**Hand-over note: visit to the integrator for the fire-training ground**

The customer is an integrator who equips one industrial fire brigade. The crew wants to pick burning or very hot debris out of a test fire without walking up to it. They need a hand-pushed lift cart with an arm and a fire-resistant, cage-shaped gripper with bead-string fingers. They will take two carts a year.

What it has to do:

- Hold 2 kg at full reach. The objects are 60 to 100 mm across and of no known shape.
- Reach at least 1.5 m beyond the front of the frame.
- Work with the gripper level at any height from 0.75 to 1.0 m, and pick from the floor with it straight down. It must also tilt to 25° above level.
- Put the gripper into open flame for short grips. Soot is normal. Nobody hoses the cart down.
- Pass a 900 mm clear doorway when rolled straight.
- Weigh no more than 110 kg, for two people on rough ground.
- Stand on ramps of 8° with the load at full reach, facing up or down the slope, without tipping or rolling.
- Not tip itself over if the gripper snags while the arm rises.
- Run on 24 V carried on board, and make eight grips without refilling or recharging.
- On an emergency stop or loss of electric power, hold the arm where it is and keep hold of the object.

What it must fit:

- The gripper comes off at a robot flange to ISO 9409-1-50-4-M6, because the integrator has other tools for it.
- The cart carries the brigade's 5 litre water can: 120 x 190 mm, 275 mm high without its cap and handle, 5.3 kg full.
- The integrator will add cameras and brackets on site, at places not yet known, and doesn't want to drill the frame.

**Design reasoning**

**What the long arm asks of everything else**

The hand will weigh about 7.5 kg, centred 0.36 m from the wrist. With 2 kg at 0.79 m, the wrist carries 7.5 x 9.81 x 0.36 + 2 x 9.81 x 0.79 = 42 N m when level. At the mast this grows to about 150 N m. Heat, tipping and this moment drive the design.

1. **Frame of slotted profile.** A welded steel frame would be stiffer for its size, but it needs a fixture for two carts a year and drilling for each camera. I use 30 mm aluminium 6063-T6 profile with 8 mm slots. M8 screws pass through one profile into the tapped core of the next. The base is 770 x 920 mm in two tiers, on four casters with 220 mm pneumatic tyres. The water can stands in the right tower, in a bay of 160 x 220 mm.

2. **Boom of 40 mm profile.** It reaches 860 mm ahead of the frame, and the wrist lies 35 mm further on. Under load it sags about 9 mm from the front guide to its end. The frame's 30 mm profile has a third of the stiffness and would sag about 27 mm.

3. **Four rails for the lift.** The boom travels from 680 to 1130 mm. Two blocks on each rail stand 88 mm apart, so each block takes 150 / 0.088 / 4 = about 430 N. Two rails on one side would double that through the same M3 screws. The rails lie in milled seats and the blocks in channels, whose edges hold them if screws slip.

4. **Ropes, not a screw, raise the boom.** A screw could push the hand into the floor and lift the cart. A rope can only pull, and a roller switch stops the lowering when it goes slack. Two 2 mm ropes run over sheaves to a winch low in the left tower.
   - Needed: about 180 N with 2 kg, or 180 x 0.015 = 2.7 N m at the drums.
   - Given: 300 N, or 4.5 N m, at 95 mm/s from a 100 W worm gearmotor with a brake.

5. **A limit on the lift's pull.** I estimate that 141 N at the level fingertips lifts the rear wheels, and 85 N when the cart faces down an 8° ramp. The winch therefore stands on a load cell that stops the rise at 210 N. Boom and hand take 142 N of this, which leaves 68 N for a snag. The reserve comes from a steel plate of 700 x 150 x 25 mm (20.5 kg) on the rear face. With 8 mm (6.6 kg) the level figure would be 79 N, and if 20 N were the most it bore at 10°, about 79 - 0.8 x 59 = 32 N would be left at 8°. By their arms about the front wheels, the further 13.9 kg add 13.9 x 9.81 x 0.82 / 1.80 = 62 N on the level and 13.9 x 9.81 x 0.76 / 1.94 = 53 N on the ramp.

6. **Wrist drive back in the mast.** A motor at the wrist would sit near the fire, and each kilogram there adds 10 N m at the mast. A 750 N lead-screw actuator lies on the boom's root instead and pulls a rope round a sheave on an 85 mm lever: 750 x 0.085 = 64 N m, against 42 needed. Near straight down the rope lies on the wrist shaft, which keeps an arm of 13 mm or more. A spring keeps the rope taut there. The screw locks itself.

7. **One pressure for eight fingers.** A single large piston would pull all wires equally far, but the fingers take different shapes round an object. Eight 25 mm pistons on one air gallery pull equally hard. Each gives 0.55 MPa x 463 mm² = 255 N, less 60 N of spring and 20 N of seal friction, or 175 N. Of the 17 mm stroke, the hinge takes 14.4 mm. The rest closes the play and stretches the wire, so an empty hand jams too.

8. **The wire closes the hinge, then locks the beads.** It enters each joint inside the pin on an arm of at least 21 mm, which gives 3.7 N m. The hinge spring resists with 0.53 N m at most. A heel on the joint ends the swing. Each finger has 27 beads: four flat-sided ones that bend inward only, a link bead and 22 ball-and-cup beads. The beads are titanium grade 2 at 8.5 mm pitch, the round ones 13 mm across, and run dry because friction is their brake. The wire is tungsten.

9. **Rubber stays behind the cage.** The piston drum is 362 mm behind the hinge plate. The centre rod, which carries the tip plate and gives way by 150 mm, has its only ring at the piston's cool end, over 200 mm behind the plate. Air at 0.13 MPa pushes it out with 41 N, less 11 N of seal friction. In a grip it is vented.

10. **A stop that keeps the grip.** The stop cuts both motors and all valve coils, and the lift's brake falls. The grip valve has a detent, so it stays where it was. Release needs a second button.

**Making two a year**

- Profiles: sawn, drilled and tapped. No tooling.
- Most brackets and plates: laser-cut aluminium 6061-T6, with milled seats where needed. Outlines stay flat.
- Drum and tool adapter: turned and milled 6061-T6. Pistons: turned brass.
- Parts in the flame: mostly stainless 304 and titanium, turned, milled or laser-cut, with support rods of bent tube. The finger roots are TIG-welded in a fixture that holds them square to the pin.
- Control box and lid: printed PA12.
- Bought: casters, rails, gearmotor, actuator, load cell, valves, regulators, battery, ropes, springs, seals and two rubber wheel chocks, which aren't in the model yet.

**Cables and hoses**

Two 6 mm air tubes and the boom's cables run from the rear over the handle rail, hang in a loop and follow the boom. The tubes arch over the wrist with slack for its swing. Battery, air tank and control box stay on the base.

**Order of assembly**

1. Join the upper tier, loading slot nuts before the slots are closed.
2. Raise the right tower. Fit its rails, carriage and boom, then the two left rail posts. The front right post is the datum; tighten the other three after the carriage has drawn them parallel.
3. Fit winch and load cell, then the left tower, gantry and handle frame.
4. Add the lower tier, ballast, casters and braces.
5. Fit the sheaves and reeve the ropes, then fit the control box and air set.
6. Build drum, wrist and centre cylinder. Pin the fingers, thread the beads and set the turnbuckles.
7. Connect tubes and cables, set the load limiter and try every stop and slack switch.

For service, the hand comes off at its flange with four M6 screws and two push-in air tubes. The wrist bushes need fresh high-temperature paste after each fire.

**Check against the brief**

- 2 kg at full reach: the wrist drive meets it, with 64 against 42 N m level and about 18 against 14 N m at 75° down, its tightest range. The lift needs 180 N of the 210 N that the limiter allows, but I expect up to 206 N as it starts, so that is to be tested, and the start softened if it trips. The grip itself is to be tested.
- Objects of 60 to 100 mm: to be tested.
- Reach of 1.5 m: met, about 1.72 m to the front of the cage.
- Heights and tilt: met, 680 to 1130 mm level, floor reached straight down (hand 0.83 m, wrist down to 0.68 m), 30° above level.
- Open flame and soot: to be tested, also how long the tungsten wire lasts, as it oxidises in air from about 500 °C.
- 900 mm doorway: met rolled straight, 776 mm over the end caps and about 785 mm with the air tubes at the rear. With both rear casters turned outward, their pedals span 930 mm, so they must trail in the doorway.
- 110 kg: not shown yet. My first estimate, with 14 kg less ballast, was 80 kg, and a tally by groups gives 105 kg. That leaves only 5 kg. To be weighed; any excess must come off the frame.
- 8° ramp, tipping: estimated good facing downhill to about 17°, where 141 N less 7 N a degree comes down to the 20 N of the load. To be tested. Facing uphill: met; the centre of mass lies at least 0.47 m ahead of the rear wheels, so it would have to be 0.47 / tan 8° = 3.3 m high.
- 8° ramp, rolling: **missed facing downhill** on the brakes. About (85 - 20) x 1.94 / 0.795 = 159 N is left on the braked rear wheels, which grip with 0.6 x 159 = 95 N, against 107 x 9.81 x sin 8° = 146 N. I expect them to hold only to about 6°. The front casters must have brakes too, which would grip with 0.6 x 880 = 528 N. Until then, chock the wheels there. Facing uphill they should hold 15°. Two rubber chocks are to come with each cart, to be laid on the ramp first so that the front wheels roll down against them; their hold at 8° is to be tested.
- Snag: 68 N against 141 N on the level, and against 32 + 53 = 85 N facing downhill at 8°. Both are to be tested. What the lift adds to the 68 N while the limiter averages over 0.1 s has to be worked out first.
- 24 V: met, with 6 Ah on board, of which eight full lifts and tilts take 8 x (9.5 s x 3.9 A + 32.5 s x 2 A) = 0.23 Ah. Eight grips: met by estimate, about ten. The 2 litre tank gives 2 x (10 - 5.5) = 9 litres of free air, and a grip and release take about 0.8 with the tubes.
- Stop and loss of power: met by brake, self-locking screw and detent. Shutting off and dumping the air does release the grip, so the object must be set down first. I leave it so, because it frees anyone caught in the fingers when there is no current, and empties the tubes before they are pulled.
- Flange: met through an adapter. The hand comes off, and screw circle, pilot and dowel follow the standard. But the yoke carries the spigot and plain holes, where a robot's flange has a recess and threads. The integrator's other tools therefore go on an aluminium disc of 63 x 20 mm, with the recess and threads on its front. It is stowed on the handle rail, and four M6 x 20 screws, still to be added to the model, hold it on the yoke. A tool's screws may enter it by up to 10 mm.
- Water can and undrilled fixings: met, with 120 x 190 mm in a bay of 160 x 220 mm, and slot nuts for the cameras.

Weak spots that stay open:

- The 5.9 mm centre rod bends for good at about 50 N from the side when fully out: 50 x 276 mm / 20.2 mm³ = 684 MPa, against 690 proof. Heat lowers this, and a snag can bring 68 N. The rod must grow to 8 mm: 68 x 276 / 50.3 = 373 MPa.
- Dry wrist bushes could stall the actuator with the loaded hand 65° to 83° down. Graphite-plugged ones must replace them.
- The lift has no position sensor. The operator watches the hand. Whether this is enough in smoke has still to be asked of the brigade.

**Not yet safe on a slope**

Facing downhill at 8°, the brakes alone let the cart roll. Until the chocks have been shown to hold it there, and the snag has been tried on the same ramp, the cart isn't released.

design.py (build123d, millimetres) builds the pieces and their assembly, and ends with product, the parts list, where each made piece names the folder of its shop programs. Part 1 of 5:

FILE: design.py
"""Fire-resistant bead-string gripper on a hand-pushed lift cart."""

import math
from collections import defaultdict
from contextlib import contextmanager

from build123d import *


# ---- Slotted profile: the 8 mm slot series, with its core hole for M8
CELL = 30
SLOT_MOUTH, SLOT_LIP, SLOT_WIDE, SLOT_KNEE, SLOT_FLOOR, SLOT_DEEP = 8.2, 2, 16.5, 5.5, 10.5, 8.5
CORE_HOLE, CORNER_WALL, PROFILE_EDGE = 6.8, 1.3, 1
END_THREAD, END_TAPPED, HEAD_HOLE = 8, 18, {6: 10.5, 8: 13.5}
KEY_HOLE, KEY_HOLE_AT = 7, 30
CLEAR = {3: 3.4, 4: 4.5, 5: 5.5, 6: 6.6, 8: 9}
PITCH = {3: 0.5, 4: 0.7, 5: 0.8, 6: 1, 8: 1.25}
NUT_SIDE, NUT_HIGH, NUT_RIB, NUT_BALL = 14, 6, {3: 0.5, 4: 1.5, 6: 1.5, 8: 1.5}, 2.4

# ---- Base: two tiers on short posts
WIDTH, LENGTH, BASE_Z, DECK_Z = 770, 920, 270, 420
SIDE_X, SPAN = (WIDTH - CELL) / 2, WIDTH - 2 * CELL
LOWER_Z, UPPER_Z, SHORT_POST = BASE_Z + CELL / 2, DECK_Z - CELL / 2, DECK_Z - BASE_Z - 2 * CELL
END_Y = (CELL / 2, LENGTH - CELL / 2)
CORNER_Y = (27, LENGTH - 27)  # corner posts stand 12 back, so that their screws pass the end rails' screws
SLAT_Y = (235, 400, 560, 630, 715, 810)
BALLAST, BALLAST_SCREWS, BALLAST_SEAT = (700, DECK_Z - BASE_Z, 25), 300, 12  # keeps the cart standing when it faces down an 8 degree slope and a snag bears 68 N on the fingertips; seat of the sunk screw heads
HOLD_DOWN_X, BRACE_PROP_X = (-125, 200), -90  # short posts that tie the tiers together under the towers, and one under the right tower's foot braces

# ---- Towers, gantry and handle frame
TOP_Z, TOWER_Y = 1260, (110, 360)
RIGHT_TOWER_X, LEFT_TOWER_X, GUIDE_X = (-210, -20), (300, 141), 95  # outer post, inner post
SILL_X, TOP_SILL_X = (-175, -70, 170, 270), -42
POST, TOWER_GAP = TOP_Z - CELL - DECK_Z, TOWER_Y[1] - TOWER_Y[0] - CELL
RIGHT_BEAM, LEFT_BEAM = RIGHT_TOWER_X[1] - RIGHT_TOWER_X[0] + CELL, 245
POST_SPACER, POST_SPACER_Z = (LEFT_TOWER_X[1] - GUIDE_X - CELL, 25, 60), range(570, 1021, 150)
GANTRY_Y, GANTRY_TOP, STANCHION_X = SLAT_Y[2], 1275, 70
STAY_Y = 660  # the upper tier's rail under the valve deck
HANDLE_POST_Y, HANDLE_TOP = 865, 1030
HANDLE_Z, HANDLE_D, HANDLE_OUT, HANDLE_BEND = 960, 20, 90, 45
BRACE_LEGS, BRACE_SEAT = {"Brace": 120, "Long brace": 155}, 5
BRACE_INSET = CELL / math.sqrt(2)  # of a brace's screw from its tip

# ---- Casters with 2.50-4 tyres
TYRE_D, TYRE_W, RIM_D, TRAIL = 220, 62, 112, 55
CASTER_X, CASTER_HOLES, CASTER_PLATE = 280, (104, 95), (128, 120, 5)
CASTER_Y = (END_Y[0] + CASTER_HOLES[1] / 2, END_Y[1] - CASTER_HOLES[1] / 2)
RIM_BOLTS, RIM_BOLT_R, RIM_VALVE_R = 4, 31, 38
PEDAL_PIN, PEDAL_SHOE, PEDAL_END, PEDAL_W, SHOE_D = (70, -41.5), (104, -52), (185, -56), 50, 8  # the rear casters' brakes, from the middle of the plate's top

# ---- Lift: MGN15 rails, two ropes, one winch
BOOM_Z, LIFT_LOW, LIFT_HIGH = 1100, 680, 1130
RAIL_W, RAIL_H, RAIL_PITCH, RAIL_END = 15, 10, 40, 10
BLOCK_W, BLOCK_L, BLOCK_TOP, BLOCK_HOLES, BLOCK_THREAD, BLOCK_OFF = 32, 42, 16, (25, 20), 4, 44
GUIDE_FIT, RAIL_SEAT, RAIL_RUN_OUT = 0.3, 1, 3.5  # room of rails and blocks between the edges of their seats; depth and corner of a rail's seat
CARRIAGE_T, CARRIAGE_HALF, CARRIAGE_LOBE = 6, BLOCK_OFF + BLOCK_L / 2, 52
CARRIAGE_LIP, CARRIAGE_LEAD_IN = 2, 0.4  # edges beside the blocks
CARRIAGE_SCREWS, FLAG_AT = (40, 65, 90, 160, 185, 210), (21, 55)  # from the front rail; a flag from its own rail
CLAW_T, CLAW_ARMS, CLAW_ARM, CLAW_SPINE, CLAW_NOTCH, CLAW_REACH, CLAW_EDGE = 6, (-56, 33), 18, 12, 8.5, 50, 3.5
CLAW_TAPPED = (7, 8.5)  # depth of the thread and of the drill
SADDLE_W, SADDLE_IN, SADDLE_OUT, SADDLE_LOW, SADDLE_BEVEL, SADDLE_ROUND = 48, 32, 30, 80, 14, 8
SADDLE_WALL, SADDLE_FLANGE, SADDLE_RIB, SADDLE_CORNER, SADDLE_SINK, SADDLE_SCREWS = 9, 8, 5, 5.5, (6.5, 2.5), 8
RAIL_Z, RAIL_LENGTH = LIFT_LOW - CARRIAGE_HALF, LIFT_HIGH - LIFT_LOW + 2 * CARRIAGE_HALF
RAIL_X = RIGHT_TOWER_X[1] + CELL / 2 - RAIL_SEAT
STOP_SIZE = (20, 20, 14)
BOOM, BOOM_Y = 40, (-860, 400)
BOOM_X = RAIL_X + BLOCK_TOP + CARRIAGE_T + BOOM / 2
ROPE_D, SHEAVE_D, SHEAVE_ROOT, SHEAVE_W, SHEAVE_SPACER = 2, 34, 28, 8, 4
SHEAVE_R = (SHEAVE_ROOT + ROPE_D) / 2
BEARING_625, SHEAVE_PRESS, SHEAVE_SHOULDER = (5, 16, 5), 0.012, 6.8
GROOVE_R, GROOVE_FLANK = 1.5, 20
SPACER_BORE, SPACER_D = 5.1, 8
KEEPER_T, KEEPER_W, KEEPER_R, KEEPER_HIGH = 1, 12, SHEAVE_D / 2 + 0.8, 11
SHEAVE_OFF = KEEPER_T + SHEAVE_SPACER + BEARING_625[2] / 2
SHEAVE_X, SHEAVE_Z, SHEAVE_BOSS = (120, 265), 1285, (20, 18)
STAND_T, STAND_HEAD, STAND_FLANK, STAND_FOOT, STAND_SCREWS = 15, 38, 30, (96, 8), (-40, 40)
HEAD_BLOCK, HEAD_BLOCK_OFF, HEAD_BLOCK_CORNER, HEAD_BLOCK_SCREWS = (76, 44), 12, 8, (-12, 18)  # its middle and its screws from the sheave
HEAD_BLOCK_SEAT = 37  # of the screws' heads
ROPE_OFF = STAND_T / 2 + SHEAVE_BOSS[1] + SHEAVE_OFF
ROPE_Y = (TOWER_Y[0] + ROPE_OFF, TOWER_Y[1] - ROPE_OFF)
HANGER_T, HANGER_BAR, HANGER_ABOVE, HANGER_REACH, HANGER_HOOK, HANGER_GUSSET = 15, 12, 94, 68, 30, 20
TERMINAL_THREAD, TERMINAL_SHANK = 45, 22
HANGER_ROPE = SHEAVE_X[0] - SHEAVE_R - BOOM_X - BOOM / 2
WINCH_X, WINCH_Y, WINCH_HIGH = sum(SILL_X[2:]) / 2, sum(TOWER_Y) / 2, 55
WINCH_PLATE, GEARBOX, GEARBOX_HOLES = (80, 106, 6), (70, 56), (45, 34)
WORM_DROP, MOTOR, MOTOR_CAP, MOTOR_BRAKE = 25, (58, 112), (24, 18), (48, 26)  # diameter and length
LOAD_CELL, LOAD_HOLES, LOAD_LIVE = (30, 130, 22), (15, 106), 40  # the winch stands on a single-point load cell, whose live end lies behind the gearbox
LOAD_PAD, LOAD_PLATE = (30, 25, 5), (128, 60, 8)
LIMITER, LIMITER_X, LIMITER_SCREWS = (64, 46, 36), -240, (-40, 40)
WINCH_FOOT = DECK_Z - CELL + 2 * LOAD_PAD[2] + LOAD_CELL[2]
WINCH_Z = WINCH_FOOT + WINCH_PLATE[2] + WINCH_HIGH
WINCH_SHAFT_D, WINCH_PLAY, WINCH_SHAFT, WINCH_KEY = 12, 0.04, 216, (4, 40, 2.5)
WINCH_BARREL, WINCH_FLANGE, WINCH_HUB, WINCH_DRUM, WINCH_SET = 28, 44, 22, 78, 36
WINCH_QUARTERS = 27  # quarter turns of rope on each drum as drawn; two turns stay on at the lowest lift
GUARD_T, GUARD_R, GUARD_HALF, GUARD_HIGH, GUARD_FOOT = 15, 17.3, 28, WINCH_Z - DECK_Z + 15, (62, 10)
SWITCH_BODY, SWITCH_SCREWS = (40, CELL, 17), (-12, 12)
SENSOR, SENSOR_FLOOR, SENSOR_FLAG = (36, 21, 8), 4, 6  # a flat proximity switch; its screws' seats, and a flag's axis from its face
HANGER_FLAG = (GUIDE_X + CELL / 2 + SENSOR_FLAG - BOOM_X - BOOM / 2, HANGER_ABOVE - HANGER_BAR / 2)
SLACK_Z, SLACK_ROLLER, SLACK_RISE = 640, (12, 28), 50  # slack-rope switch

# ---- Wrist
WRIST_Y, WRIST_D = BOOM_Y[0] - 35, 12
WRIST_DOWN, WRIST_HIGH, WRIST_LOW = 44, -30, 90  # degrees below level: as drawn, and at each end
CHEEK_T, CHEEK_BACK, CHEEK_SCREWS = 10, 100, (48, 68, 88)
BUSH_D, BUSH_BORE, BUSH_FLANGE, BUSH_PRESS, BUSH_PLAY = 16, WRIST_D + 0.06, 22, 0.04, 0.25
STEM_D, STEM_FLATS, STEM_TAIL, STEM_FLAT_TO = 30, 24, 14, 20
LEVER_OFF, LEVER_T, LEVER_W, LEVER_TAIL, LEVER_TOP = 58, 12, 24, 15, 120
LEVER_HOLES, LEVER_ARM, LEVER_BOSS = (40, 55, 70, 85, 105), 85, (20, 10)
SHAFT_ENDS, CROSS_PIN, PIN_PRESS = (-32, LEVER_OFF + LEVER_T + 25), (5, 24), 0.03
JOURNAL_D, JOURNAL_PLAY, JOURNAL_FOOT, JOURNAL_L, SHEAVE_BUSH_L = 10, 0.05, (16, 1.9), 10.8, 7  # the lever's sheave only rocks, on a plain bush
WRIST_STOP, WRIST_STOP_SCREWS = (22, 64), (28, 52)  # square bar under the boom's end
PULL_X = LEVER_OFF + LEVER_T + LEVER_BOSS[1] + SHEAVE_OFF  # from the boom's axis
EYE_Y, EYE_D, EYE_CORD, EYE_THREAD = -200, 36, 8, 13  # DIN 580 M8
EYE_ROPE, WRIST_SLACK_Y = (8.5, 1.1), -100  # the rope's legs in the eye, beside and above or below its middle; its slack-rope switch
ACTUATOR_D, ACTUATOR_Y, ACTUATOR_AT = 35, (80, 400), (1, 45)  # on the boom, inside the mast
ACTUATOR_ROD, ACTUATOR_NOSE, ACTUATOR_STROKE, ACTUATOR_EYE, ACTUATOR_TONGUE = 20, 20, 130, 8, 12
THIMBLE_BORE, THIMBLE_ROOT, THIMBLE_W = 6.1, 12, 5
FERRULE_GAP, FERRULE_L = 9, 5  # from the middle of a rope's eye to its ferrule, and the ferrule's length, in rope diameters
CLAMP_Y, CLAMP_T, CLAMP_FOOT, CLAMP_TOP, CLAMP_CORNER = (190, 280), 20, 12, 27, 3.5
RETURN_ARM, RETURN_FLAT, RETURN_POST = 55, 1, 28
RETURN_Y, RETURN_DROP, RETURN_BRACKET, RETURN_SCREWS = 30, 62, (40, 86, 6), 10
RETURN_SLING, RETURN_SPRING = 270, (1.8, 14, 175)  # the spring's wire, outside and coils as fitted

# ---- Hand: places along its axis count from the wrist
FINGERS, HAND_ROLL = 8, 5
YOKE_AT, YOKE_FLANGE_D, YOKE_FLANGE_T = 76, 63, 10
FLANGE_CIRCLE, FLANGE_PILOT, PILOT_DEEP, FLANGE_DOWEL = 50, 31.5, 5, (6, 16)  # screws, pilot and dowel of ISO 9409-1-50-4-M6
ADAPTER, ADAPTER_X = (20, 6, 12), 150  # for other tools: thickness, depth of the rear recess and floor of the front one; its place on the handle rail
DRUM_D, REAR_COVER_T, DRUM_T, FRONT_COVER_T = 130, 12, 40, 3
DRUM_AT = YOKE_AT + YOKE_FLANGE_T + REAR_COVER_T
DRUM_FACE = DRUM_AT + DRUM_T + FRONT_COVER_T
WIRE_R, COVER_SCREW_R = 46, 59
PULL_BORE, PULL_BORE_DEEP, PULL_PISTON_L, PULL_PLAY, PISTON_TAIL = 25, 32, 10, 0.1, (17, 4)
PULL_SPRING, SPRING_POCKET = (1.5, 21), (21.8, 10)  # wire and outside; diameter and depth
PULL_STROKE, PULL_STOP_D, VENT_OFF = 17, 8, 6.5  # the piston's stop pin lands in the spring's pocket, beside the vent
PULL_STOP_L = PULL_BORE_DEEP + SPRING_POCKET[1] - PULL_PISTON_L - PULL_STROKE
PISTON_GROOVE, CENTRE_GROOVE, ROD_SEAL = (21.5, 2.65), (16.5, 2.65), (8.6, 2)  # diameter and width
GALLERY_R, GALLERY_W, GALLERY_DEEP, PORT_D = 36, 2.5, 2, 2
FACE_SEALS, FACE_CORD, FACE_GROOVE = {"Inner gallery seal": 63, "Outer gallery seal": 77}, 1.5, (2, 1.15)  # bores; the grooves' width and depth
AIR_PORT_R, GRIP_PORT, CENTRE_PORT = 37.5, 112.5, 157.5
FEED_D, FEED_AT, FEED_PLUG = 7, 18, (8, 1, 10)  # cross drilling to the centre cylinder; its plug's thread, pitch and depth
SPIGOT_D, SPIGOT_SEAT = 23, (26.3, 2.7)
PULL_ROD_D, PULL_ROD_L, PULL_STUD = 6, 60, (4, 7)
SEAL_LEAD_IN = (2, 18)  # length and angle, as ISO 3601-2
TURNBUCKLE_GAP, TURNBUCKLE_L, TURNBUCKLE_CORD = 12, 112, 1.6
WIRE_THIMBLE = (7, 9, 2.2)  # bore, root and width
CYLINDER_D, CYLINDER_BORE, CYLINDER_L, CYLINDER_THREAD = 28, 20, 362, (26, 1.5)
COLLAR_D, COLLAR_T, COLLAR_HUB, COLLAR_L, COLLAR_SCREW_R, COLLAR_SLOT = 62, 5, 38, 13, 25, 45
PLATE_D, PLATE_T, PLATE_SLOT = 155, 5, (10, 5)
PLATE_AT = DRUM_FACE + CYLINDER_L + PLATE_T
ROD_D, ROD_STUD, ROD_STROKE, CENTRE_PISTON_L = 5.9, (5, 12), 150, 24  # cold-drawn bar, ASTM A276 condition B, 690 MPa proof
ROD_BUSH_NOSE, ROD_BUSH_SEAT, ROD_BUSH_L, STOP_COLLAR = 10, 20.5, 10, (12, 8)
ROD_FLAT, COLLAR_FLATS = (0.4, 4.5), 32  # the set screw's seat; spanner flats
TIP_D, TIP_T, SEAT_R, SEAT_BORE, SEAT_DEEP = 54, 8, 20, 6, 5

# ---- Finger: radius and height count from the middle of the hinge plate's face
PIN_R, PIN_H, PIN_HOLE, PIN_D = 68, 11, 4, 3.9
CLEVIS_W, CLEVIS_BASE, CLEVIS_CHEEK, CLEVIS_GAP = 12, 3, 6, (-7.1, 7.1)
JOINT_W, JOINT_T, JOINT_ARM, JOINT_END, JOINT_SOCKET = 14, 10, 27, 35, 7
JOINT_HOLE, JOINT_MOUTH, JOINT_BOSS = 5, 10, (16, 10)  # the wire's hole, the radius of its bell mouth, and the length and depth of the boss round it
SOCKET_FLOOR = JOINT_T / 2 - JOINT_SOCKET
HEEL, HEEL_ROOT = (9, 12.5), 2.5  # the heel's sole, inward from the pin as it stands on the plate
ROD_ANGLE, ROD_OPEN, ROD_SHUT = 45, 50, 15
TUBE_D, TUBE_WALL, TUBE_FIRST, TUBE_BEND, TUBE_RADIUS, TUBE_LAST = 10, 1.5, 92, 24, 40, 54
SPRING_WIRE, SPRING_D, SPRING_L, SPRING_LEG, SPRING_FOOT = 1.5, 13, 10.1, 14, (17, 18.5)  # each of the hinge spring's two coils; its bridge and its feet from the pin
SLEEVE_D, SLEEVE_L, SLEEVE_COLLAR, SLEEVE_PLAY = 10, 10.6, (14, 0.8), 0.1
BEAD_D, BEAD_PITCH, BEAD_SWING, BEAD_PLAY = 13, 8.5, 30, 0.03
WIRE_D, THROAT_D, CUP_RELIEF, STOPPER_L, KNOT_R = 1, 1.5, 5, 6, 3  # tungsten rope of 19 x 19 filaments of 0.04
FLARE_R, FLARE_BACK = 8, 1  # a bead's throat flares at this radius, from so far behind its centre
BEAD_R = BEAD_D / 2
BEAD_BACK = BEAD_PITCH - BEAD_R * math.sin(math.radians(BEAD_SWING))
NOSE_END = 5.3
ELBOW_BACK, ELBOW_SOCKET = 9, 5
FLAT_BEADS, FLAT_OUT, SHOULDER_ROOT = 4, 8, 2.1  # the flat beads' outer flank, from the wire
LINK_SKIRT, LINK_RIM = 1, 0.2
BEAD_BENDS = (23, 6, 5, 4, 3, 2, 2, 1, 1, 1, 1, 1, 1, 1, 1, 1, 2, 3, 5, 8, 11, 14, 17, 18, 18, 17, 14)

# ---- Supply and control
BOX, BOX_WALL, BOX_FLOOR, BOX_Y, LID_T = (78, 150, 87), 3, 4, 150, 3
BOX_SCREWS, LID_SCREWS, GLANDS = 30, (33, 69), [(y, z) for z in (46, 70) for y in (-52, -26, 0, 26, 52)]
BOARD, BOARD_HOLES, BOARD_Z = (60, 122, 1.6), (25.5, 44.5), 16
PLUG_X, PLUG_Y = 23, dict(supply=-33, lift=-18, wrist=-3, switches=14, valve=31)
END_PLUGS = dict(pendant=(-3, 44), limiter=(-2, 54), slack=(16, 54), charge=(22, -54))
CHARGE_Z, CHARGE_D = 38, 8
BATTERY, BATTERY_X = (98, 150, 95), -285
TRAY_T, STRAP_T, STRAP_W = 3, 2, 30
TANK_D, TANK_L, TANK_X, TANK_FEET = 100, 320, -40, 90
VALVE_DECK, VALVE_DECK_X, DECK_SCREWS = (200, END_Y[1] - STAY_Y + CELL, 3), -250, 88
AIR_UNITS = {"Shut-off valve": (58, -90), "Grip regulator": (-40, -90), "Grip valve": (-40, 0), "Centre regulator": (-40, 90), "Centre valve": (58, 90)}
AIR_UNIT_HOLES, VALVE_TOP, THROTTLE_L = 14, 34, 28
CAN, CAN_X = (120, 190, 275), sum(SILL_X[:2]) / 2
PENDANT, PENDANT_X = (220, 62, 55), -80
AIR_TUBE = 6

LOW = (Align.CENTER, Align.CENTER, Align.MIN)
HIGH = (Align.CENTER, Align.CENTER, Align.MAX)
X, Y, Z = Vector(1, 0, 0), Vector(0, 1, 0), Vector(0, 0, 1)


def sin(degrees):
    return math.sin(math.radians(degrees))


def cos(degrees):
    return math.cos(math.radians(degrees))


def circle_of(radius, count, start=0):
    return [(radius * cos(start + k * 360 / count), radius * sin(start + k * 360 / count)) for k in range(count)]


def corners(x, y):
    return [(-x, -y), (x, -y), (x, y), (-x, y)]


def frame(origin, z_dir, x_dir=None):
    """The place whose z axis points along z_dir."""
    z_dir = Vector(z_dir)
    return Location(Plane(origin, x_dir or (Y if abs(z_dir.X) > 0.9 else X - z_dir * z_dir.X), z_dir))


def outline(points, plane=Plane.XY):
    with BuildSketch(plane) as sketch:
        with BuildLine():
            Polyline(points, close=True)
        make_face()
    return sketch.sketch


def turned(points):
    """The solid of revolution about z through (radius, z) points."""
    with BuildPart() as part:
        revolve(outline(points, Plane.XZ), Axis.Z)
    return part.part


def rod(start, way, d, length):
    return Solid.make_cylinder(d / 2, length, Plane(start, z_dir=way))


def drilled(start, way, d, depth):
    """A blind hole with the drill's point."""
    return turned([(0, 0), (d / 2, 0), (d / 2, depth), (0, depth + 0.3 * d)]).moved(frame(start, way))


# ---- The shape of a finger


def finger_line(bends, angle=ROD_ANGLE):
    """Centre (radius, height) and heading of the elbow and of each bead; the heading counts outward from the hand's axis."""
    last = angle - TUBE_BEND
    first, reach = SOCKET_FLOOR + TUBE_FIRST, TUBE_LAST - ELBOW_SOCKET + ELBOW_BACK
    r = PIN_R - JOINT_ARM * cos(angle) + first * sin(angle) + TUBE_RADIUS * (cos(last) - cos(angle)) + reach * sin(last)
    h = PIN_H + JOINT_ARM * sin(angle) + first * cos(angle) + TUBE_RADIUS * (sin(angle) - sin(last)) + reach * cos(last)
    line = [(r, h, last)]
    for bend in bends:
        r, h, heading = line[-1]
        line.append((r + BEAD_PITCH * sin(heading - bend), h + BEAD_PITCH * cos(heading - bend), heading - bend))
    return line


def seated(bends, angle, *goal):
    """The bends nearest to these that bring the last bead to the goal: its radius, and if given its height and heading."""
    for _ in range(1500):
        for k, wanted in enumerate(goal):
            *line, end = finger_line(bends, angle)
            slopes = [(math.radians(h - end[1]), math.radians(end[0] - r), -1)[k] for r, h, _ in line]
            step = (wanted - end[k]) / sum(slope * slope for slope in slopes)
            bends = [max(bend + step * slope, 0 if n <= FLAT_BEADS else -BEAD_SWING) for n, (bend, slope) in enumerate(zip(bends, slopes))]
    return bends


def wire_drawn(angle):
    """The wire that lies ahead of the hinge pin at this angle of the rod, round the hinge joint's mouth."""
    along, under = JOINT_ARM - JOINT_HOLE / 2 - JOINT_MOUTH, -SOCKET_FLOOR
    return along * sin(angle) - under * cos(angle) + (JOINT_MOUTH + WIRE_D / 2) * math.radians(angle)


# The whole swing of a hinge takes 14.4 of the piston's stroke. The rest closes the beads' play (0.8) and stretches the wire (1.8 at 250 N),
# so that even an empty hand is jammed with the full pull before the piston meets its stop
PULL_TAKE_UP = PULL_STROKE - (wire_drawn(ROD_OPEN) - wire_drawn(ROD_SHUT))
assert PULL_TAKE_UP > 2.5
PULL_RATIO = PULL_STROKE / (ROD_OPEN - ROD_SHUT)  # mm of the piston for a degree of the hinge, with the take-up spread over the swing
PULL_BACK, PULL_AHEAD = (ROD_ANGLE - ROD_SHUT) * PULL_RATIO, (ROD_OPEN - ROD_ANGLE) * PULL_RATIO
PULL_AT = PULL_BORE_DEEP - PULL_PISTON_L - PULL_AHEAD
REST_BENDS = seated(BEAD_BENDS, ROD_ANGLE, SEAT_R)
FINGER_LINE = finger_line(REST_BENDS)
TIP_AT = PLATE_AT + FINGER_LINE[-1][1] - BEAD_PITCH - TIP_T
CYLINDER_FLOOR = DRUM_AT + DRUM_T - SPIGOT_SEAT[1]
CENTRE_PISTON_AT = CYLINDER_FLOOR + ROD_STROKE
ROD_L = round(TIP_AT - CENTRE_PISTON_AT - CENTRE_PISTON_L)


# ---- Frame: slotted profiles, joined by M8 screws through one profile into the tapped core of the next


def slot_points(half):
    """The slot of the face at x = half, from its lower lip to its upper."""
    side = [(half, SLOT_MOUTH / 2), (half - SLOT_LIP, SLOT_MOUTH / 2), (half - SLOT_LIP, SLOT_WIDE / 2), (half - SLOT_KNEE, SLOT_WIDE / 2), (half - SLOT_DEEP, SLOT_FLOOR / 2)]
    return [(x, -y) for x, y in side] + side[::-1]


def profile_section(size=CELL, cells=1):
    """Outline, round holes (x, y, d) and other hollows of a profile; its cells lie along y."""
    half, centres = size / 2, [(k - (cells - 1) / 2) * size for k in range(cells)]
    top = centres[-1] + half
    side = [(x, y + c) for c in centres for x, y in slot_points(half)] + [(half, top - PROFILE_EDGE), (half - PROFILE_EDGE, top)]
    end = [(-y, x + centres[-1]) for x, y in slot_points(half)] + [(PROFILE_EDGE - half, top), (-half, top - PROFILE_EDGE)]
    out, gap = CORNER_WALL, half - SLOT_WIDE / 2 - CORNER_WALL
    hollows = [[(u * (half - a), v * (top - b)) for a, b in ((out, out), (gap, out), (gap, gap), (out, gap))] for u, v in corners(1, 1)]
    hollows += [[(13, -5), (13, 5), (7, 5), (4, 8), (-4, 8), (-7, 5), (-13, 5), (-13, -5), (-7, -5), (-4, -8), (4, -8), (7, -5)]] * (cells - 1)
    holes = [(0, c, CORE_HOLE) for c in centres]
    return side + end + [(-x, -y) for x, y in side + end], holes, hollows


def section_sketch(size=CELL, cells=1):
    rim, holes, hollows = profile_section(size, cells)
    with BuildSketch() as section:
        Polygon(*rim, align=None)
        for x, y, d in holes:
            with Locations((x, y)):
                Circle(d / 2, mode=Mode.SUBTRACT)
        for hollow in hollows:
            add(Face(Wire.make_polygon(hollow)), mode=Mode.SUBTRACT)
    return section.sketch


def across(places, *sides, cell=0, d=END_THREAD):
    """Screw holes at these distances along a profile, with room for the head on the sides named."""
    return [(at, cell, sides, d) for at in places]


def on_rail(xs):
    return [x + SPAN / 2 for x in xs]


TOWER_X = (*RIGHT_TOWER_X, *LEFT_TOWER_X, GUIDE_X)
TOWER_HOLES = across(on_rail(TOWER_X), -Y) + across(on_rail(SILL_X), X, -X)
# Short posts under the front and the rear tower rail: ties are screwed to both tiers, and props carry the load of a mast post or a brace straight down
TIE_X = (HOLD_DOWN_X[:1], HOLD_DOWN_X)
PROP_X = ((BRACE_PROP_X, GUIDE_X, LEFT_TOWER_X[1]), (BRACE_PROP_X, RIGHT_TOWER_X[1], GUIDE_X, LEFT_TOWER_X[1]))
# Length, tapped ends and screw holes of each profile. A lying one has its y axis upward.
PROFILES = {
    "upper_side_rail": dict(length=LENGTH, holes=across((*END_Y, *TOWER_Y, STAY_Y), X, -X) + across(CORNER_Y, Y) + across((GANTRY_Y, GANTRY_Y + CELL, HANDLE_POST_Y), -Y)),
    "lower_side_rail": dict(length=LENGTH, holes=across((*END_Y, *TOWER_Y, *SLAT_Y), X, -X) + across(CORNER_Y, -Y)),
    "cross_rail": dict(length=SPAN, tapped=2, key_way=X),
    "tower_rail": dict(length=SPAN, tapped=2, holes=TOWER_HOLES + across(on_rail(TIE_X[0]), Y)),
    "rear_tower_rail": dict(length=SPAN, tapped=2, holes=TOWER_HOLES + across(on_rail(TIE_X[1]), Y)),
    "post_rail": dict(length=SPAN, tapped=2, holes=across(on_rail(TIE_X[0] + PROP_X[0]), -Y)),
    "rear_post_rail": dict(length=SPAN, tapped=2, holes=across(on_rail(TIE_X[1] + PROP_X[1]), -Y)),
    "stanchion_rail": dict(length=SPAN, tapped=2, holes=across(on_rail([STANCHION_X]), -Y), key_way=X),
    "short_post": dict(length=SHORT_POST, tapped=2, key_way=Y),
    "sill": dict(length=TOWER_GAP, tapped=2),
    "tower_tie": dict(length=TOWER_GAP, holes=across((CELL / 2, TOWER_GAP - CELL / 2), Y)),
    "outer_post": dict(length=POST, tapped=2, cells=2),
    "inner_post": dict(length=POST, tapped=2, holes=across([z - DECK_Z for z in POST_SPACER_Z], X, d=6)),
    "rail_post": dict(length=POST, tapped=2),
    "stanchion": dict(length=GANTRY_TOP - BASE_Z - 2 * CELL, tapped=2),
    "right_beam": dict(length=RIGHT_BEAM, holes=across((CELL / 2, RIGHT_BEAM - CELL / 2), Y) + across([TOP_SILL_X - RIGHT_TOWER_X[0] + CELL / 2], X, -X)),
    "left_beam": dict(length=LEFT_BEAM, holes=across([CELL / 2 + LEFT_TOWER_X[0] - x for x in (*LEFT_TOWER_X, GUIDE_X)], Y)),
    "gantry_post": dict(length=GANTRY_TOP - DECK_Z, tapped=1, cells=2, holes=across([GANTRY_TOP - DECK_Z - CELL / 2], X, -X, cell=-CELL / 2)),
    "handle_post": dict(length=HANDLE_TOP - CELL - DECK_Z, tapped=2, holes=across([HANDLE_Z - DECK_Z], -Y)),
    "handle_rail": dict(length=WIDTH, holes=across((CELL / 2, WIDTH - CELL / 2), Y)),
    "boom": dict(length=BOOM_Y[1] - BOOM_Y[0], size=BOOM),
}


def tapped_ends(length, tapped=0, cells=1, **_):
    return [(Vector(0, (k - (cells - 1) / 2) * CELL, z), way) for z, way in ((0, Z), (length, -Z))[:tapped] for k in range(cells)]


def key_holes(length, key_way=None, **_):
    """A hole for a hexagon key goes across near each end."""
    return [(Z * at - key_way * (CELL / 2), key_way) for at in (KEY_HOLE_AT, length - KEY_HOLE_AT)] if key_way else []


def profile(length, tapped=0, holes=(), cells=1, size=CELL, key_way=None):
    with BuildPart() as part:
        extrude(section_sketch(size, cells), length)
        cuts = [rod(mouth, way, END_THREAD, END_TAPPED) for mouth, way in tapped_ends(length, tapped, cells)]
        cuts += [rod(mouth, way, KEY_HOLE, size) for mouth, way in key_holes(length, key_way)]
        if cuts:
            add(cuts, mode=Mode.SUBTRACT)
        for at, cell, sides, d in holes:
            centre = Vector(0, cell, at)
            hole = rod(centre - sides[0] * size, sides[0], CLEAR[d], 2 * size)
            add(hole.fuse(*(rod(centre + side * (size / 2 - SLOT_DEEP), side, HEAD_HOLE[d], size) for side in sides)), mode=Mode.SUBTRACT)
    return part.part


def make_upper_side_rail():
    return profile(**PROFILES["upper_side_rail"])


def make_lower_side_rail():
    return profile(**PROFILES["lower_side_rail"])


def make_cross_rail():
    return profile(**PROFILES["cross_rail"])


def make_tower_rail():
    return profile(**PROFILES["tower_rail"])


def make_rear_tower_rail():
    return profile(**PROFILES["rear_tower_rail"])


def make_post_rail():
    return profile(**PROFILES["post_rail"])


def make_rear_post_rail():
    return profile(**PROFILES["rear_post_rail"])


def make_stanchion_rail():
    return profile(**PROFILES["stanchion_rail"])


def make_short_post():
    return profile(**PROFILES["short_post"])


def make_sill():
    return profile(**PROFILES["sill"])


def make_tower_tie():
    return profile(**PROFILES["tower_tie"])


def make_outer_post():
    return profile(**PROFILES["outer_post"])


def make_inner_post():
    return profile(**PROFILES["inner_post"])


def rail_seat():
    with BuildSketch(Plane.YZ.offset(CELL / 2)) as seat:
        with Locations((0, RAIL_Z - DECK_Z + RAIL_LENGTH / 2)):
            RectangleRounded(RAIL_W + GUIDE_FIT, RAIL_LENGTH + 2 * RAIL_RUN_OUT, RAIL_RUN_OUT)
    return seat.sketch


def make_rail_post():
    """The guide rail lies between the edges of a milled seat."""
    with BuildPart() as part:
        add(profile(**PROFILES["rail_post"]))
        extrude(rail_seat(), -RAIL_SEAT, mode=Mode.SUBTRACT)
    return part.part


def make_post_spacer():
    """Lies along z between a rail post and the left tower's inner post."""
    with BuildPart() as part:
        Box(*POST_SPACER)
        with Locations(Plane.YZ):
            Hole(CLEAR[6] / 2)
    return part.part


def make_stanchion():
    return profile(**PROFILES["stanchion"])


def make_right_beam():
    return profile(**PROFILES["right_beam"])


def make_left_beam():
    return profile(**PROFILES["left_beam"])


def make_gantry_post():
    return profile(**PROFILES["gantry_post"])


def make_handle_post():
    return profile(**PROFILES["handle_post"])


def make_handle_rail():
    return profile(**PROFILES["handle_rail"])


def make_boom():
    return profile(**PROFILES["boom"])


def brace_feet(leg):
    """The middle of each mitre, and the way out of its screw."""
    return [(Z * (end * (leg - BRACE_INSET) / math.sqrt(2)), Vector(1, 0, -end).normalized()) for end in (1, -1)]


def mitred(leg):
    """Mitred at 45 degrees; its long side is +x."""
    with BuildPart() as part:
        extrude(section_sketch(), leg, both=True)
        for foot, out in brace_feet(leg):
            split(bisect_by=Plane(foot, z_dir=out))
            add(rod(foot - out, out, CLEAR[6], CELL), mode=Mode.SUBTRACT)
            add(rod(foot + out * BRACE_SEAT, out, 11, 2 * CELL), mode=Mode.SUBTRACT)
    return part.part


def make_brace():
    return mitred(BRACE_LEGS["Brace"])


def make_long_brace():
    return mitred(BRACE_LEGS["Long brace"])


def make_handle():
    with BuildPart() as part:
        with BuildLine() as path:
            FilletPolyline((-SIDE_X, 0), (-SIDE_X, HANDLE_OUT), (SIDE_X, HANDLE_OUT), (SIDE_X, 0), radius=HANDLE_BEND)
        with BuildSketch(Plane((-SIDE_X, 0, 0), z_dir=Y)):
            Circle(HANDLE_D / 2)
        sweep(path=path.line)
        add([rod((x, 0, 0), Y, END_THREAD, END_TAPPED) for x in (-SIDE_X, SIDE_X)], mode=Mode.SUBTRACT)
    return part.part


def plate(size, holes, centre=(0, 0), corner=4):
    """A flat plate from z = 0 upward, with (x, y, d) holes."""
    with BuildPart() as part:
        with BuildSketch():
            with Locations(centre):
                RectangleRounded(size[0], size[1], corner)
            for x, y, d in holes:
                with Locations((x, y)):
                    Circle(d / 2, mode=Mode.SUBTRACT)
        extrude(amount=size[2])
    return part.part


BALLAST_FIXINGS = corners(BALLAST_SCREWS, (UPPER_Z - LOWER_Z) / 2)


def make_ballast():
    with BuildPart() as part:
        add(plate(BALLAST, [(x, y, CLEAR[8]) for x, y in BALLAST_FIXINGS], corner=6))
        add([rod((x, y, BALLAST_SEAT), Z, HEAD_HOLE[8], BALLAST[2]) for x, y in BALLAST_FIXINGS], mode=Mode.SUBTRACT)
    return part.part


BATTERY_Y, TRAY_HALF = (SLAT_Y[3] + SLAT_Y[1]) / 2, (SLAT_Y[3] - SLAT_Y[1]) / 2
TRAY_SIZE = (BATTERY[0] - 2, 2 * TRAY_HALF + CELL, TRAY_T)
STRAP_HALF = BATTERY[1] / 2 + STRAP_T + 0.5


def make_battery_tray():
    return plate(TRAY_SIZE, [(0, y, CLEAR[6]) for y in (-TRAY_HALF, TRAY_HALF)])


def make_battery_strap():
    """A hat section that draws the battery down on its tray."""
    foot, top = STRAP_T / 2, BATTERY[2] + STRAP_T / 2
    half = [(STRAP_HALF, top), (STRAP_HALF, foot), (TRAY_HALF + CELL / 2, foot)]
    with BuildPart() as part:
        with BuildSketch(Plane.YZ):
            with BuildLine():
                FilletPolyline(*[(-y, z) for y, z in half[::-1]], *half, radius=1.5 * STRAP_T)
            trace(line_width=STRAP_T)
        extrude(amount=STRAP_W / 2, both=True)
        add([rod((0, y, -1), Z, CLEAR[6], 5) for y in (-TRAY_HALF, TRAY_HALF)], mode=Mode.SUBTRACT)
    return part.part


VALVE_DECK_Y = (STAY_Y + END_Y[1]) / 2
VALVE_DECK_FIXINGS = corners(DECK_SCREWS, END_Y[1] - VALVE_DECK_Y)
AIR_UNIT_FIXINGS = [(x + u, y) for x, y in AIR_UNITS.values() for u in (-AIR_UNIT_HOLES, AIR_UNIT_HOLES)]


def make_valve_deck():
    return plate(VALVE_DECK, [(x, y, CLEAR[6]) for x, y in VALVE_DECK_FIXINGS] + [(x, y, CLEAR[4]) for x, y in AIR_UNIT_FIXINGS])


def make_control_box():
    """Stands on z = 0; the glands look toward +x, the main switch and the charging socket toward +y."""
    with BuildPart() as part:
        with BuildSketch():
            RectangleRounded(BOX[0], BOX[1], 4)
        extrude(amount=BOX[2])
        with BuildSketch(Plane.XY.offset(BOX_FLOOR)):
            RectangleRounded(BOX[0] - 2 * BOX_WALL, BOX[1] - 2 * BOX_WALL, 2)
        extrude(amount=BOX[2], mode=Mode.SUBTRACT)
        for places, d, top in ((LID_SCREWS, 9, BOX[2]), (BOARD_HOLES, 8, BOARD_Z)):
            with Locations(corners(*places)):
                Cylinder(d / 2, top, align=LOW)
            add([rod((x, y, top), -Z, 2.3, 10) for x, y in corners(*places)], mode=Mode.SUBTRACT)
        add([rod((CELL / 2 - BOX[0] / 2, y, 0), Z, CLEAR[4], BOX_FLOOR) for y in (-BOX_SCREWS, BOX_SCREWS)], mode=Mode.SUBTRACT)
        add([rod((BOX[0] / 2, y, z), -X, 12.4, BOX_WALL) for y, z in GLANDS], mode=Mode.SUBTRACT)
        add([rod((0, BOX[1] / 2, z), -Y, d + 0.4, BOX_WALL) for z, d in ((GLANDS[-1][1], 12), (CHARGE_Z, CHARGE_D))], mode=Mode.SUBTRACT)
    return part.part


def make_control_lid():
    return plate((BOX[0], BOX[1], LID_T), [(x, y, CLEAR[3]) for x, y in corners(*LID_SCREWS)])


def make_relay_board():
    with BuildPart() as part:
        Box(*BOARD, align=LOW)
        with Locations(corners(*BOARD_HOLES)):
            Hole(1.6)
    return part.part


# ---- Lift

CARRIAGE_STATIONS = (0, TOWER_Y[1] - TOWER_Y[0])
BLOCK_PAIR_HOLES = [(u, off + v) for off in (-BLOCK_OFF, BLOCK_OFF) for u, v in corners(BLOCK_HOLES[0] / 2, BLOCK_HOLES[1] / 2)]
CARRIAGE_BLOCK_HOLES = [(s + u, v) for s in CARRIAGE_STATIONS for u, v in BLOCK_PAIR_HOLES]
CARRIAGE_FLAGS = [(s + side * FLAG_AT[0], FLAG_AT[1]) for s, side in zip(CARRIAGE_STATIONS, (1, -1))]
CLAW_SEATS = [Vector(s - CARRIAGE_LOBE / 2, 0, (CARRIAGE_T - CARRIAGE_LIP) / 2) for s in CARRIAGE_STATIONS]


def make_carriage_plate():
    """An H that lies along the boom (x), with a lobe on each of the right tower's rails.
    The blocks lie in a channel of each lobe, whose edges hold them should their screws slip."""
    half = (BLOCK_W + GUIDE_FIT) / 2
    edge = [(half + CARRIAGE_LEAD_IN, -CARRIAGE_LIP), (half, CARRIAGE_LEAD_IN - CARRIAGE_LIP), (half, 0)]
    with BuildPart() as part:
        with BuildSketch(Plane.XY.offset(-CARRIAGE_LIP)) as sketch:
            with Locations((CARRIAGE_STATIONS[1] / 2, 0)):
                Rectangle(CARRIAGE_STATIONS[1], BOOM)
            with Locations([(s, 0) for s in CARRIAGE_STATIONS]):
                Rectangle(CARRIAGE_LOBE, 2 * CARRIAGE_HALF)
            fillet(sketch.vertices(), 3)
            with Locations(CARRIAGE_BLOCK_HOLES):
                Circle(CLEAR[3] / 2, mode=Mode.SUBTRACT)
            with Locations([(s, 0) for s in CARRIAGE_SCREWS]):
                Circle(CLEAR[6] / 2, mode=Mode.SUBTRACT)
            with Locations(CARRIAGE_FLAGS):
                Circle(2, mode=Mode.SUBTRACT)
        extrude(amount=CARRIAGE_LIP + CARRIAGE_T)
        with BuildSketch(Plane.XZ):
            with Locations([(s, 0) for s in CARRIAGE_STATIONS]):
                Polygon(*edge, *[(-x, z) for x, z in edge[::-1]], align=None)
        extrude(amount=CARRIAGE_HALF, both=True, mode=Mode.SUBTRACT)
        add([drilled(seat + Y * up, X, 2.5, CLAW_TAPPED[1]).fuse(rod(seat + Y * up, X, 3, CLAW_TAPPED[0])) for seat in CLAW_SEATS for up in CLAW_ARMS], mode=Mode.SUBTRACT)
    return part.part


def make_carriage_claw():
    """It covers the front of two blocks. Its arms reach along -x across the post, and catch the carriage there should a rail come loose."""
    corner = (Align.MAX, Align.CENTER)
    with BuildPart() as part:
        with BuildSketch() as sketch:
            with Locations((CLAW_EDGE - CLAW_NOTCH, sum(CLAW_ARMS) / 2)):
                Rectangle(CLAW_SPINE, CLAW_ARMS[1] - CLAW_ARMS[0], align=corner)
            with Locations([(CLAW_EDGE, up) for up in CLAW_ARMS]):
                Rectangle(CLAW_REACH, CLAW_ARM, align=corner)
            fillet(sketch.vertices(), 3)
            with Locations([(0, up) for up in CLAW_ARMS]):
                Circle(CLEAR[3] / 2, mode=Mode.SUBTRACT)
        extrude(amount=CLAW_T)
    return part.part


SADDLE_BLOCK_HOLES = [Vector(0, v, u) for u, v in BLOCK_PAIR_HOLES]
SADDLE_FIXINGS = [Vector(-BOOM / 2, -BOOM / 2, z) for z in (-SADDLE_SCREWS, SADDLE_SCREWS)]


def saddle_outline():
    seat, lip, knee = -BOOM / 2, SADDLE_WALL + CARRIAGE_LIP, SADDLE_BEVEL - SADDLE_LOW
    bulge = [(-SADDLE_IN, knee), (SADDLE_BEVEL - SADDLE_IN, -SADDLE_LOW), (SADDLE_OUT - SADDLE_BEVEL, -SADDLE_LOW), (SADDLE_OUT, knee), (SADDLE_OUT, 0), (lip, SADDLE_OUT - lip)]
    with BuildSketch() as sketch:
        Polygon(*bulge, (lip, CARRIAGE_HALF), (0, CARRIAGE_HALF), (0, seat), (-SADDLE_IN, seat), align=None)
        fillet([v for v in sketch.vertices() if (round(v.X), round(v.Y)) in bulge], SADDLE_ROUND)
    return sketch.sketch


def make_saddle():
    """A ribbed bracket in whose corner the boom lies, along z. Two blocks of the left tower's rail lie in the channel on its back (+x),
    whose cheeks reach round the post."""
    with BuildPart() as part:
        extrude(saddle_outline(), SADDLE_W / 2, both=True)
        with BuildSketch(Plane.YZ.offset(SADDLE_WALL)):
            Rectangle(2 * SADDLE_LOW, BLOCK_W + GUIDE_FIT)
        extrude(amount=SADDLE_OUT, mode=Mode.SUBTRACT)
        with BuildSketch(Plane.YZ):
            with Locations((-BOOM / 2 - SADDLE_FLANGE, 0)):
                RectangleRounded(SADDLE_LOW, SADDLE_W - 2 * SADDLE_RIB, SADDLE_CORNER, align=(Align.MAX, Align.CENTER))
        extrude(amount=-SADDLE_IN, mode=Mode.SUBTRACT)
        add([rod(at, X, CLEAR[3], SADDLE_WALL).fuse(rod(at, X, *SADDLE_SINK)) for at in SADDLE_BLOCK_HOLES], mode=Mode.SUBTRACT)
        add([rod(at, -Y, CLEAR[6], SADDLE_FLANGE) for at in SADDLE_FIXINGS], mode=Mode.SUBTRACT)
    return part.part


HANGER_HOLES = [((HANGER_BAR, 0), -X, CLEAR[6]), ((-BOOM / 2, -BOOM / 2 - HANGER_BAR), Y, CLEAR[6]), ((HANGER_ROPE, HANGER_ABOVE), -Y, CLEAR[5])]  # mouth, way in and size


def make_hanger():
    """It hooks under the boom and stands on its side (x = 0), along y. The rope's length is set by the nuts on both sides of its arm."""
    seat, foot, under = -BOOM / 2, -BOOM / 2 - HANGER_BAR, HANGER_ABOVE - HANGER_BAR
    with BuildPart() as part:
        with BuildSketch() as sketch:
            Polygon((0, seat), (-HANGER_HOOK, seat), (-HANGER_HOOK, foot), (HANGER_BAR, foot), (HANGER_BAR, under - 2 * HANGER_GUSSET), (HANGER_BAR + HANGER_GUSSET, under),
                    (HANGER_REACH, under), (HANGER_REACH, HANGER_ABOVE), (0, HANGER_ABOVE), align=None)
            root, *others = sketch.vertices().sort_by_distance((0, seat))
            fillet(others, 3)
            fillet(sketch.vertices().sort_by_distance(root)[0], PROFILE_EDGE)
            with Locations(HANGER_FLAG):
                Circle(2, mode=Mode.SUBTRACT)
        extrude(amount=HANGER_T / 2, both=True)
        add([rod(mouth, way, d, HANGER_BAR) for mouth, way, d in HANGER_HOLES], mode=Mode.SUBTRACT)
    return part.part


SHEAVE_RISE = SHEAVE_Z - TOP_Z


def make_sheave_stand():
    """A pedestal with a round head for the inner sheave's axle; it stands along y on the top beam."""
    half, foot, r = STAND_FOOT[0] / 2, STAND_FOOT[1], STAND_HEAD / 2
    neck = (r * cos(STAND_FLANK), SHEAVE_RISE + r * sin(STAND_FLANK))
    side = [(half, 0), (half, foot), (neck[0] + (neck[1] - foot) * sin(STAND_FLANK) / cos(STAND_FLANK), foot), neck]
    with BuildPart() as part:
        with BuildSketch() as sketch:
            with BuildLine():
                Polyline(*[(-x, y) for x, y in side[::-1]], *side)
                ThreePointArc(neck, (0, SHEAVE_RISE + r), (-neck[0], neck[1]))
            make_face()
            fillet([v for v in sketch.vertices() if abs(v.Y - foot) < 0.01], 2.5)
            with Locations((0, SHEAVE_RISE)):
                Circle(SPACER_BORE / 2, mode=Mode.SUBTRACT)
        extrude(amount=STAND_T / 2, both=True)
        add([rod((x, 0, 0), Y, CLEAR[6], foot) for x in STAND_SCREWS], mode=Mode.SUBTRACT)
    return part.part


def make_head_block():
    """It carries the outer sheave's axle, and stands along y on the top beam, over the outer post."""
    with BuildPart() as part:
        with BuildSketch() as sketch:
            with Locations((HEAD_BLOCK_OFF, 0)):
                Rectangle(*HEAD_BLOCK, align=(Align.CENTER, Align.MIN))
            fillet(sketch.vertices().group_by(Axis.Y)[-1], HEAD_BLOCK_CORNER)
            with Locations((0, SHEAVE_RISE)):
                Circle(SPACER_BORE / 2, mode=Mode.SUBTRACT)
        extrude(amount=STAND_T / 2, both=True)
        with Locations([frame((x, HEAD_BLOCK[1], 0), Y) for x in HEAD_BLOCK_SCREWS]):
            CounterBoreHole(CLEAR[6] / 2, HEAD_HOLE[6] / 2, HEAD_BLOCK[1] - HEAD_BLOCK_SEAT)
    return part.part


def make_sheave_boss():
    return sleeve(SPACER_BORE, *SHEAVE_BOSS)

def make_sheave():
    """The rope runs at z = 0 in a flared groove; the bearing or bush is pressed in from above, down to a shoulder."""
    half, seat, rim, centre = SHEAVE_W / 2, (BEARING_625[1] - SHEAVE_PRESS) / 2, SHEAVE_D / 2, SHEAVE_ROOT / 2 + GROOVE_R
    edge = [(rim, half - 0.4), (rim - 0.4, half)]
    bore = [(seat + 0.4, half), (seat, half - 0.4), (seat, -BEARING_625[2] / 2), (SHEAVE_SHOULDER, -BEARING_625[2] / 2), (SHEAVE_SHOULDER, -half)]
    foot = Vector(centre - GROOVE_R * sin(GROOVE_FLANK), GROOVE_R * cos(GROOVE_FLANK))
    flank = [(p.X, p.Y) for p in (foot, foot + Vector(cos(GROOVE_FLANK), sin(GROOVE_FLANK)) * SHEAVE_W)]
    with BuildPart() as part:
        with BuildSketch(Plane.XZ):
            Polygon(*[(r, -z) for r, z in edge[::-1]], *edge, *bore, align=None)
            Polygon(*[(r, -z) for r, z in flank], *flank[::-1], align=None, mode=Mode.SUBTRACT)
            with Locations((centre, 0)):
                Circle(GROOVE_R, mode=Mode.SUBTRACT)
        revolve(axis=Axis.Z)
    return part.part


def sleeve(bore, d, length):
    return turned([(bore / 2, 0), (d / 2, 0), (d / 2, length), (bore / 2, length)])


def make_sheave_spacer():
    return sleeve(SPACER_BORE, SPACER_D, SHEAVE_SPACER)


def make_rope_keeper():
    """Its tab stands over the sheave's rim, so that a slack rope stays in the groove."""
    middle = KEEPER_T / 2
    with BuildPart() as part:
        with BuildSketch(Plane.XZ):
            with BuildLine():
                FilletPolyline((-KEEPER_W / 2, middle), (KEEPER_R + middle, middle), (KEEPER_R + middle, KEEPER_HIGH), radius=1.5 * KEEPER_T)
            trace(line_width=KEEPER_T)
        extrude(amount=KEEPER_W / 2, both=True)
        add(rod((0, 0, 0), Z, CLEAR[5], KEEPER_T), mode=Mode.SUBTRACT)
    return part.part


GEARBOX_FIXINGS = corners(GEARBOX_HOLES[0] / 2, GEARBOX_HOLES[1] / 2)
LOAD_PLATE_FIXINGS = corners((SILL_X[3] - SILL_X[2]) / 2, LOAD_PLATE[1] / 2 - 12)
LOAD_SCREWS, LOAD_FIXED = (-LOAD_HOLES[0] / 2, LOAD_HOLES[0] / 2), LOAD_LIVE - LOAD_HOLES[1]


def make_winch_plate():
    """It stands clear of the sills, so that the pull of both ropes goes through the load cell."""
    return plate(WINCH_PLATE, [(x, LOAD_LIVE, CLEAR[6]) for x in LOAD_SCREWS] + [(x, y, CLEAR[5]) for x, y in GEARBOX_FIXINGS])


def make_load_plate():
    """It lies under both sills and carries the load cell's fixed end."""
    return plate(LOAD_PLATE, [(x, 0, CLEAR[6]) for x in LOAD_SCREWS] + [(x, y, CLEAR[6]) for x, y in LOAD_PLATE_FIXINGS])


def make_load_spacer():
    return plate(LOAD_PAD, [(x, 0, CLEAR[6]) for x in LOAD_SCREWS], corner=2)


WINCH_HUB_AT = GEARBOX[1] / 2 + 2
WINCH_FLATS = [end * (WINCH_HUB_AT + WINCH_SET) for end in (-1, 1)]


def make_winch_shaft():
    """A keyway (ISO 773, 4 mm) in the middle and a flat for each drum's set screw."""
    r, half = (WINCH_SHAFT_D - WINCH_PLAY) / 2, WINCH_SHAFT / 2
    with BuildPart() as part:
        add(turned([(0, -half), (r - 0.8, -half), (r, 0.8 - half), (r, half - 0.8), (r - 0.8, half), (0, half)]))
        with BuildSketch(Plane.YZ.offset(WINCH_SHAFT_D / 2 - WINCH_KEY[2])):
            SlotOverall(WINCH_KEY[1], WINCH_KEY[0], rotation=90)
        extrude(amount=r, mode=Mode.SUBTRACT)
        with Locations([(WINCH_SHAFT_D / 2 - 1 + r, 0, z) for z in WINCH_FLATS]):
            Box(2 * r, 2 * r, 10, mode=Mode.SUBTRACT)
    return part.part


WINCH_BARREL_Z, ROPE_HOLE = (WINCH_DRUM - 20, WINCH_DRUM - 2), 16


def make_winch_drum():
    """The hub's end is at z = 0; the rope's stop lies behind the hole in the inner flange."""
    (a, b), bore, hub, flange = WINCH_BARREL_Z, WINCH_SHAFT_D / 2, WINCH_HUB / 2, WINCH_FLANGE / 2
    with BuildPart() as part:
        add(turned([(bore, 0), (hub, 0), (hub, a - 3), (flange, a - 3), (flange, a), (WINCH_BARREL / 2, a), (WINCH_BARREL / 2, b), (flange, b), (flange, WINCH_DRUM), (bore, WINCH_DRUM)]))
        add(rod((0, 0, WINCH_SET), X, 5, hub), mode=Mode.SUBTRACT)
        add(rod((ROPE_HOLE, 0, a), -Z, 2.5, 3), mode=Mode.SUBTRACT)
    return part.part


GUARD_SCREWS = (SILL_X[2] - WINCH_X, SILL_X[3] - WINCH_X)


def make_drum_guard():
    """Stands along y on both sills and cups the barrel between its flanges, too closely for one turn of rope to climb another."""
    with BuildPart() as part:
        with BuildSketch() as sketch:
            Rectangle(2 * GUARD_FOOT[0], GUARD_FOOT[1], align=(Align.CENTER, Align.MIN))
            Rectangle(2 * GUARD_HALF, GUARD_HIGH, align=(Align.CENTER, Align.MIN))
            with Locations((0, WINCH_Z - DECK_Z)):
                Circle(GUARD_R, mode=Mode.SUBTRACT)
                Rectangle(2 * GUARD_R, GUARD_HIGH, align=(Align.CENTER, Align.MIN), mode=Mode.SUBTRACT)
            fillet([v for v in sketch.vertices() if v.Y > GUARD_HIGH - 1 or abs(v.Y - GUARD_FOOT[1]) < 1], 3)
        extrude(amount=GUARD_T)
        add([rod((x, 0, GUARD_T / 2), Y, CLEAR[6], GUARD_FOOT[1]) for x in GUARD_SCREWS], mode=Mode.SUBTRACT)
    return part.part


# ---- Wrist


def make_cheek():
    with BuildPart() as part:
        with BuildSketch():
            with Locations(((CHEEK_BACK - 16) / 2, 0)):
                RectangleRounded(CHEEK_BACK + 16, BOOM, 4)
            Circle(BUSH_D / 2, mode=Mode.SUBTRACT)
            with Locations([(x, 0) for x in CHEEK_SCREWS]):
                Circle(CLEAR[6] / 2, mode=Mode.SUBTRACT)
        extrude(amount=CHEEK_T)
    return part.part


BUSH_HEAD = (BOOM - STEM_FLATS) / 2 - BUSH_PLAY


def make_wrist_bush():
    """Its bore and flange are fitted with high-temperature MoS2 paste, which is renewed after each use in fire."""
    r, seat = BUSH_BORE / 2, (BUSH_D + BUSH_PRESS) / 2
    return turned([(r, -BUSH_HEAD), (BUSH_FLANGE / 2, -BUSH_HEAD), (BUSH_FLANGE / 2, 0), (seat, 0), (seat, CHEEK_T - 0.5), (seat - 0.5, CHEEK_T), (r + 0.4, CHEEK_T), (r, CHEEK_T - 0.4)])


SHAFT_PINS = (0, LEVER_OFF + LEVER_T / 2)


def make_wrist_shaft():
    """Its end stands out past the lever. From 79 degrees down the rope lies on it, and so keeps an arm of 13 mm or more: there is no dead centre."""
    r, (a, b) = WRIST_D / 2 - 0.02, SHAFT_ENDS
    with BuildPart() as part:
        add(turned([(0, a), (r - 0.8, a), (r, a + 0.8), (r, b - 0.8), (r - 0.8, b), (0, b)]))
        add([rod(Z * z - way * WRIST_D, way, CROSS_PIN[0], 2 * WRIST_D) for z, way in zip(SHAFT_PINS, (X, Y))], mode=Mode.SUBTRACT)
    return part.part


def make_wrist_lever():
    """Stands along x from the shaft; the sheave's screw goes in any of its tapped holes."""
    with BuildPart() as part:
        with BuildSketch():
            with Locations(((LEVER_TOP - LEVER_TAIL) / 2, 0)):
                RectangleRounded(LEVER_TOP + LEVER_TAIL, LEVER_W, 2)
            Circle(WRIST_D / 2, mode=Mode.SUBTRACT)
            with Locations([(x, 0) for x in LEVER_HOLES]):
                Circle(2.5, mode=Mode.SUBTRACT)
        extrude(amount=LEVER_T)
        add(rod((0, -LEVER_W / 2, LEVER_T / 2), Y, CROSS_PIN[0] - PIN_PRESS, LEVER_W), mode=Mode.SUBTRACT)
    return part.part


def make_lever_boss():
    return sleeve(SPACER_BORE, *LEVER_BOSS)


def make_sheave_journal():
    bore, foot, r = SPACER_BORE / 2, JOURNAL_FOOT[0] / 2, (JOURNAL_D - JOURNAL_PLAY) / 2
    return turned([(bore, 0), (foot, 0), (foot, JOURNAL_FOOT[1]), (r, JOURNAL_FOOT[1]), (r, JOURNAL_L - 0.4), (r - 0.4, JOURNAL_L), (bore, JOURNAL_L)])


SHEAVE_BUSH_R = (BEARING_625[1] - SHEAVE_PRESS + BUSH_PRESS) / 2


def make_sheave_bush():
    """It is pressed in with z = 0 ahead."""
    bore, r = JOURNAL_D / 2, SHEAVE_BUSH_R
    return turned([(bore, 0), (r - 0.4, 0), (r, 0.4), (r, SHEAVE_BUSH_L), (bore + 0.5, SHEAVE_BUSH_L), (bore, SHEAVE_BUSH_L - 0.5)])


STOP_TAPPED = (10, 13)


def make_wrist_stop():
    """Lies along z under the boom (+y). The buffer on its end at z = 0 meets the yoke when the hand points straight down."""
    side, length = WRIST_STOP
    with BuildPart() as part:
        Box(side, side, length, align=LOW)
        add([rod((0, -side / 2, z), Y, CLEAR[6], side) for z in WRIST_STOP_SCREWS], mode=Mode.SUBTRACT)
        add(drilled((0, 0, 0), Z, 3.3, STOP_TAPPED[1]).fuse(rod((0, 0, 0), Z, 4, STOP_TAPPED[0])), mode=Mode.SUBTRACT)
    return part.part


def make_return_bracket():
    """Hangs from the boom's side; the spring's post is at the origin."""
    holes = [(0, 0, 5)] + [(x, RETURN_DROP, CLEAR[6]) for x in (-RETURN_SCREWS, RETURN_SCREWS)]
    return plate(RETURN_BRACKET, holes, (0, RETURN_DROP / 2), 6)


RETURN_SEAT = Vector(RETURN_FLAT - STEM_D / 2, 0, RETURN_ARM)
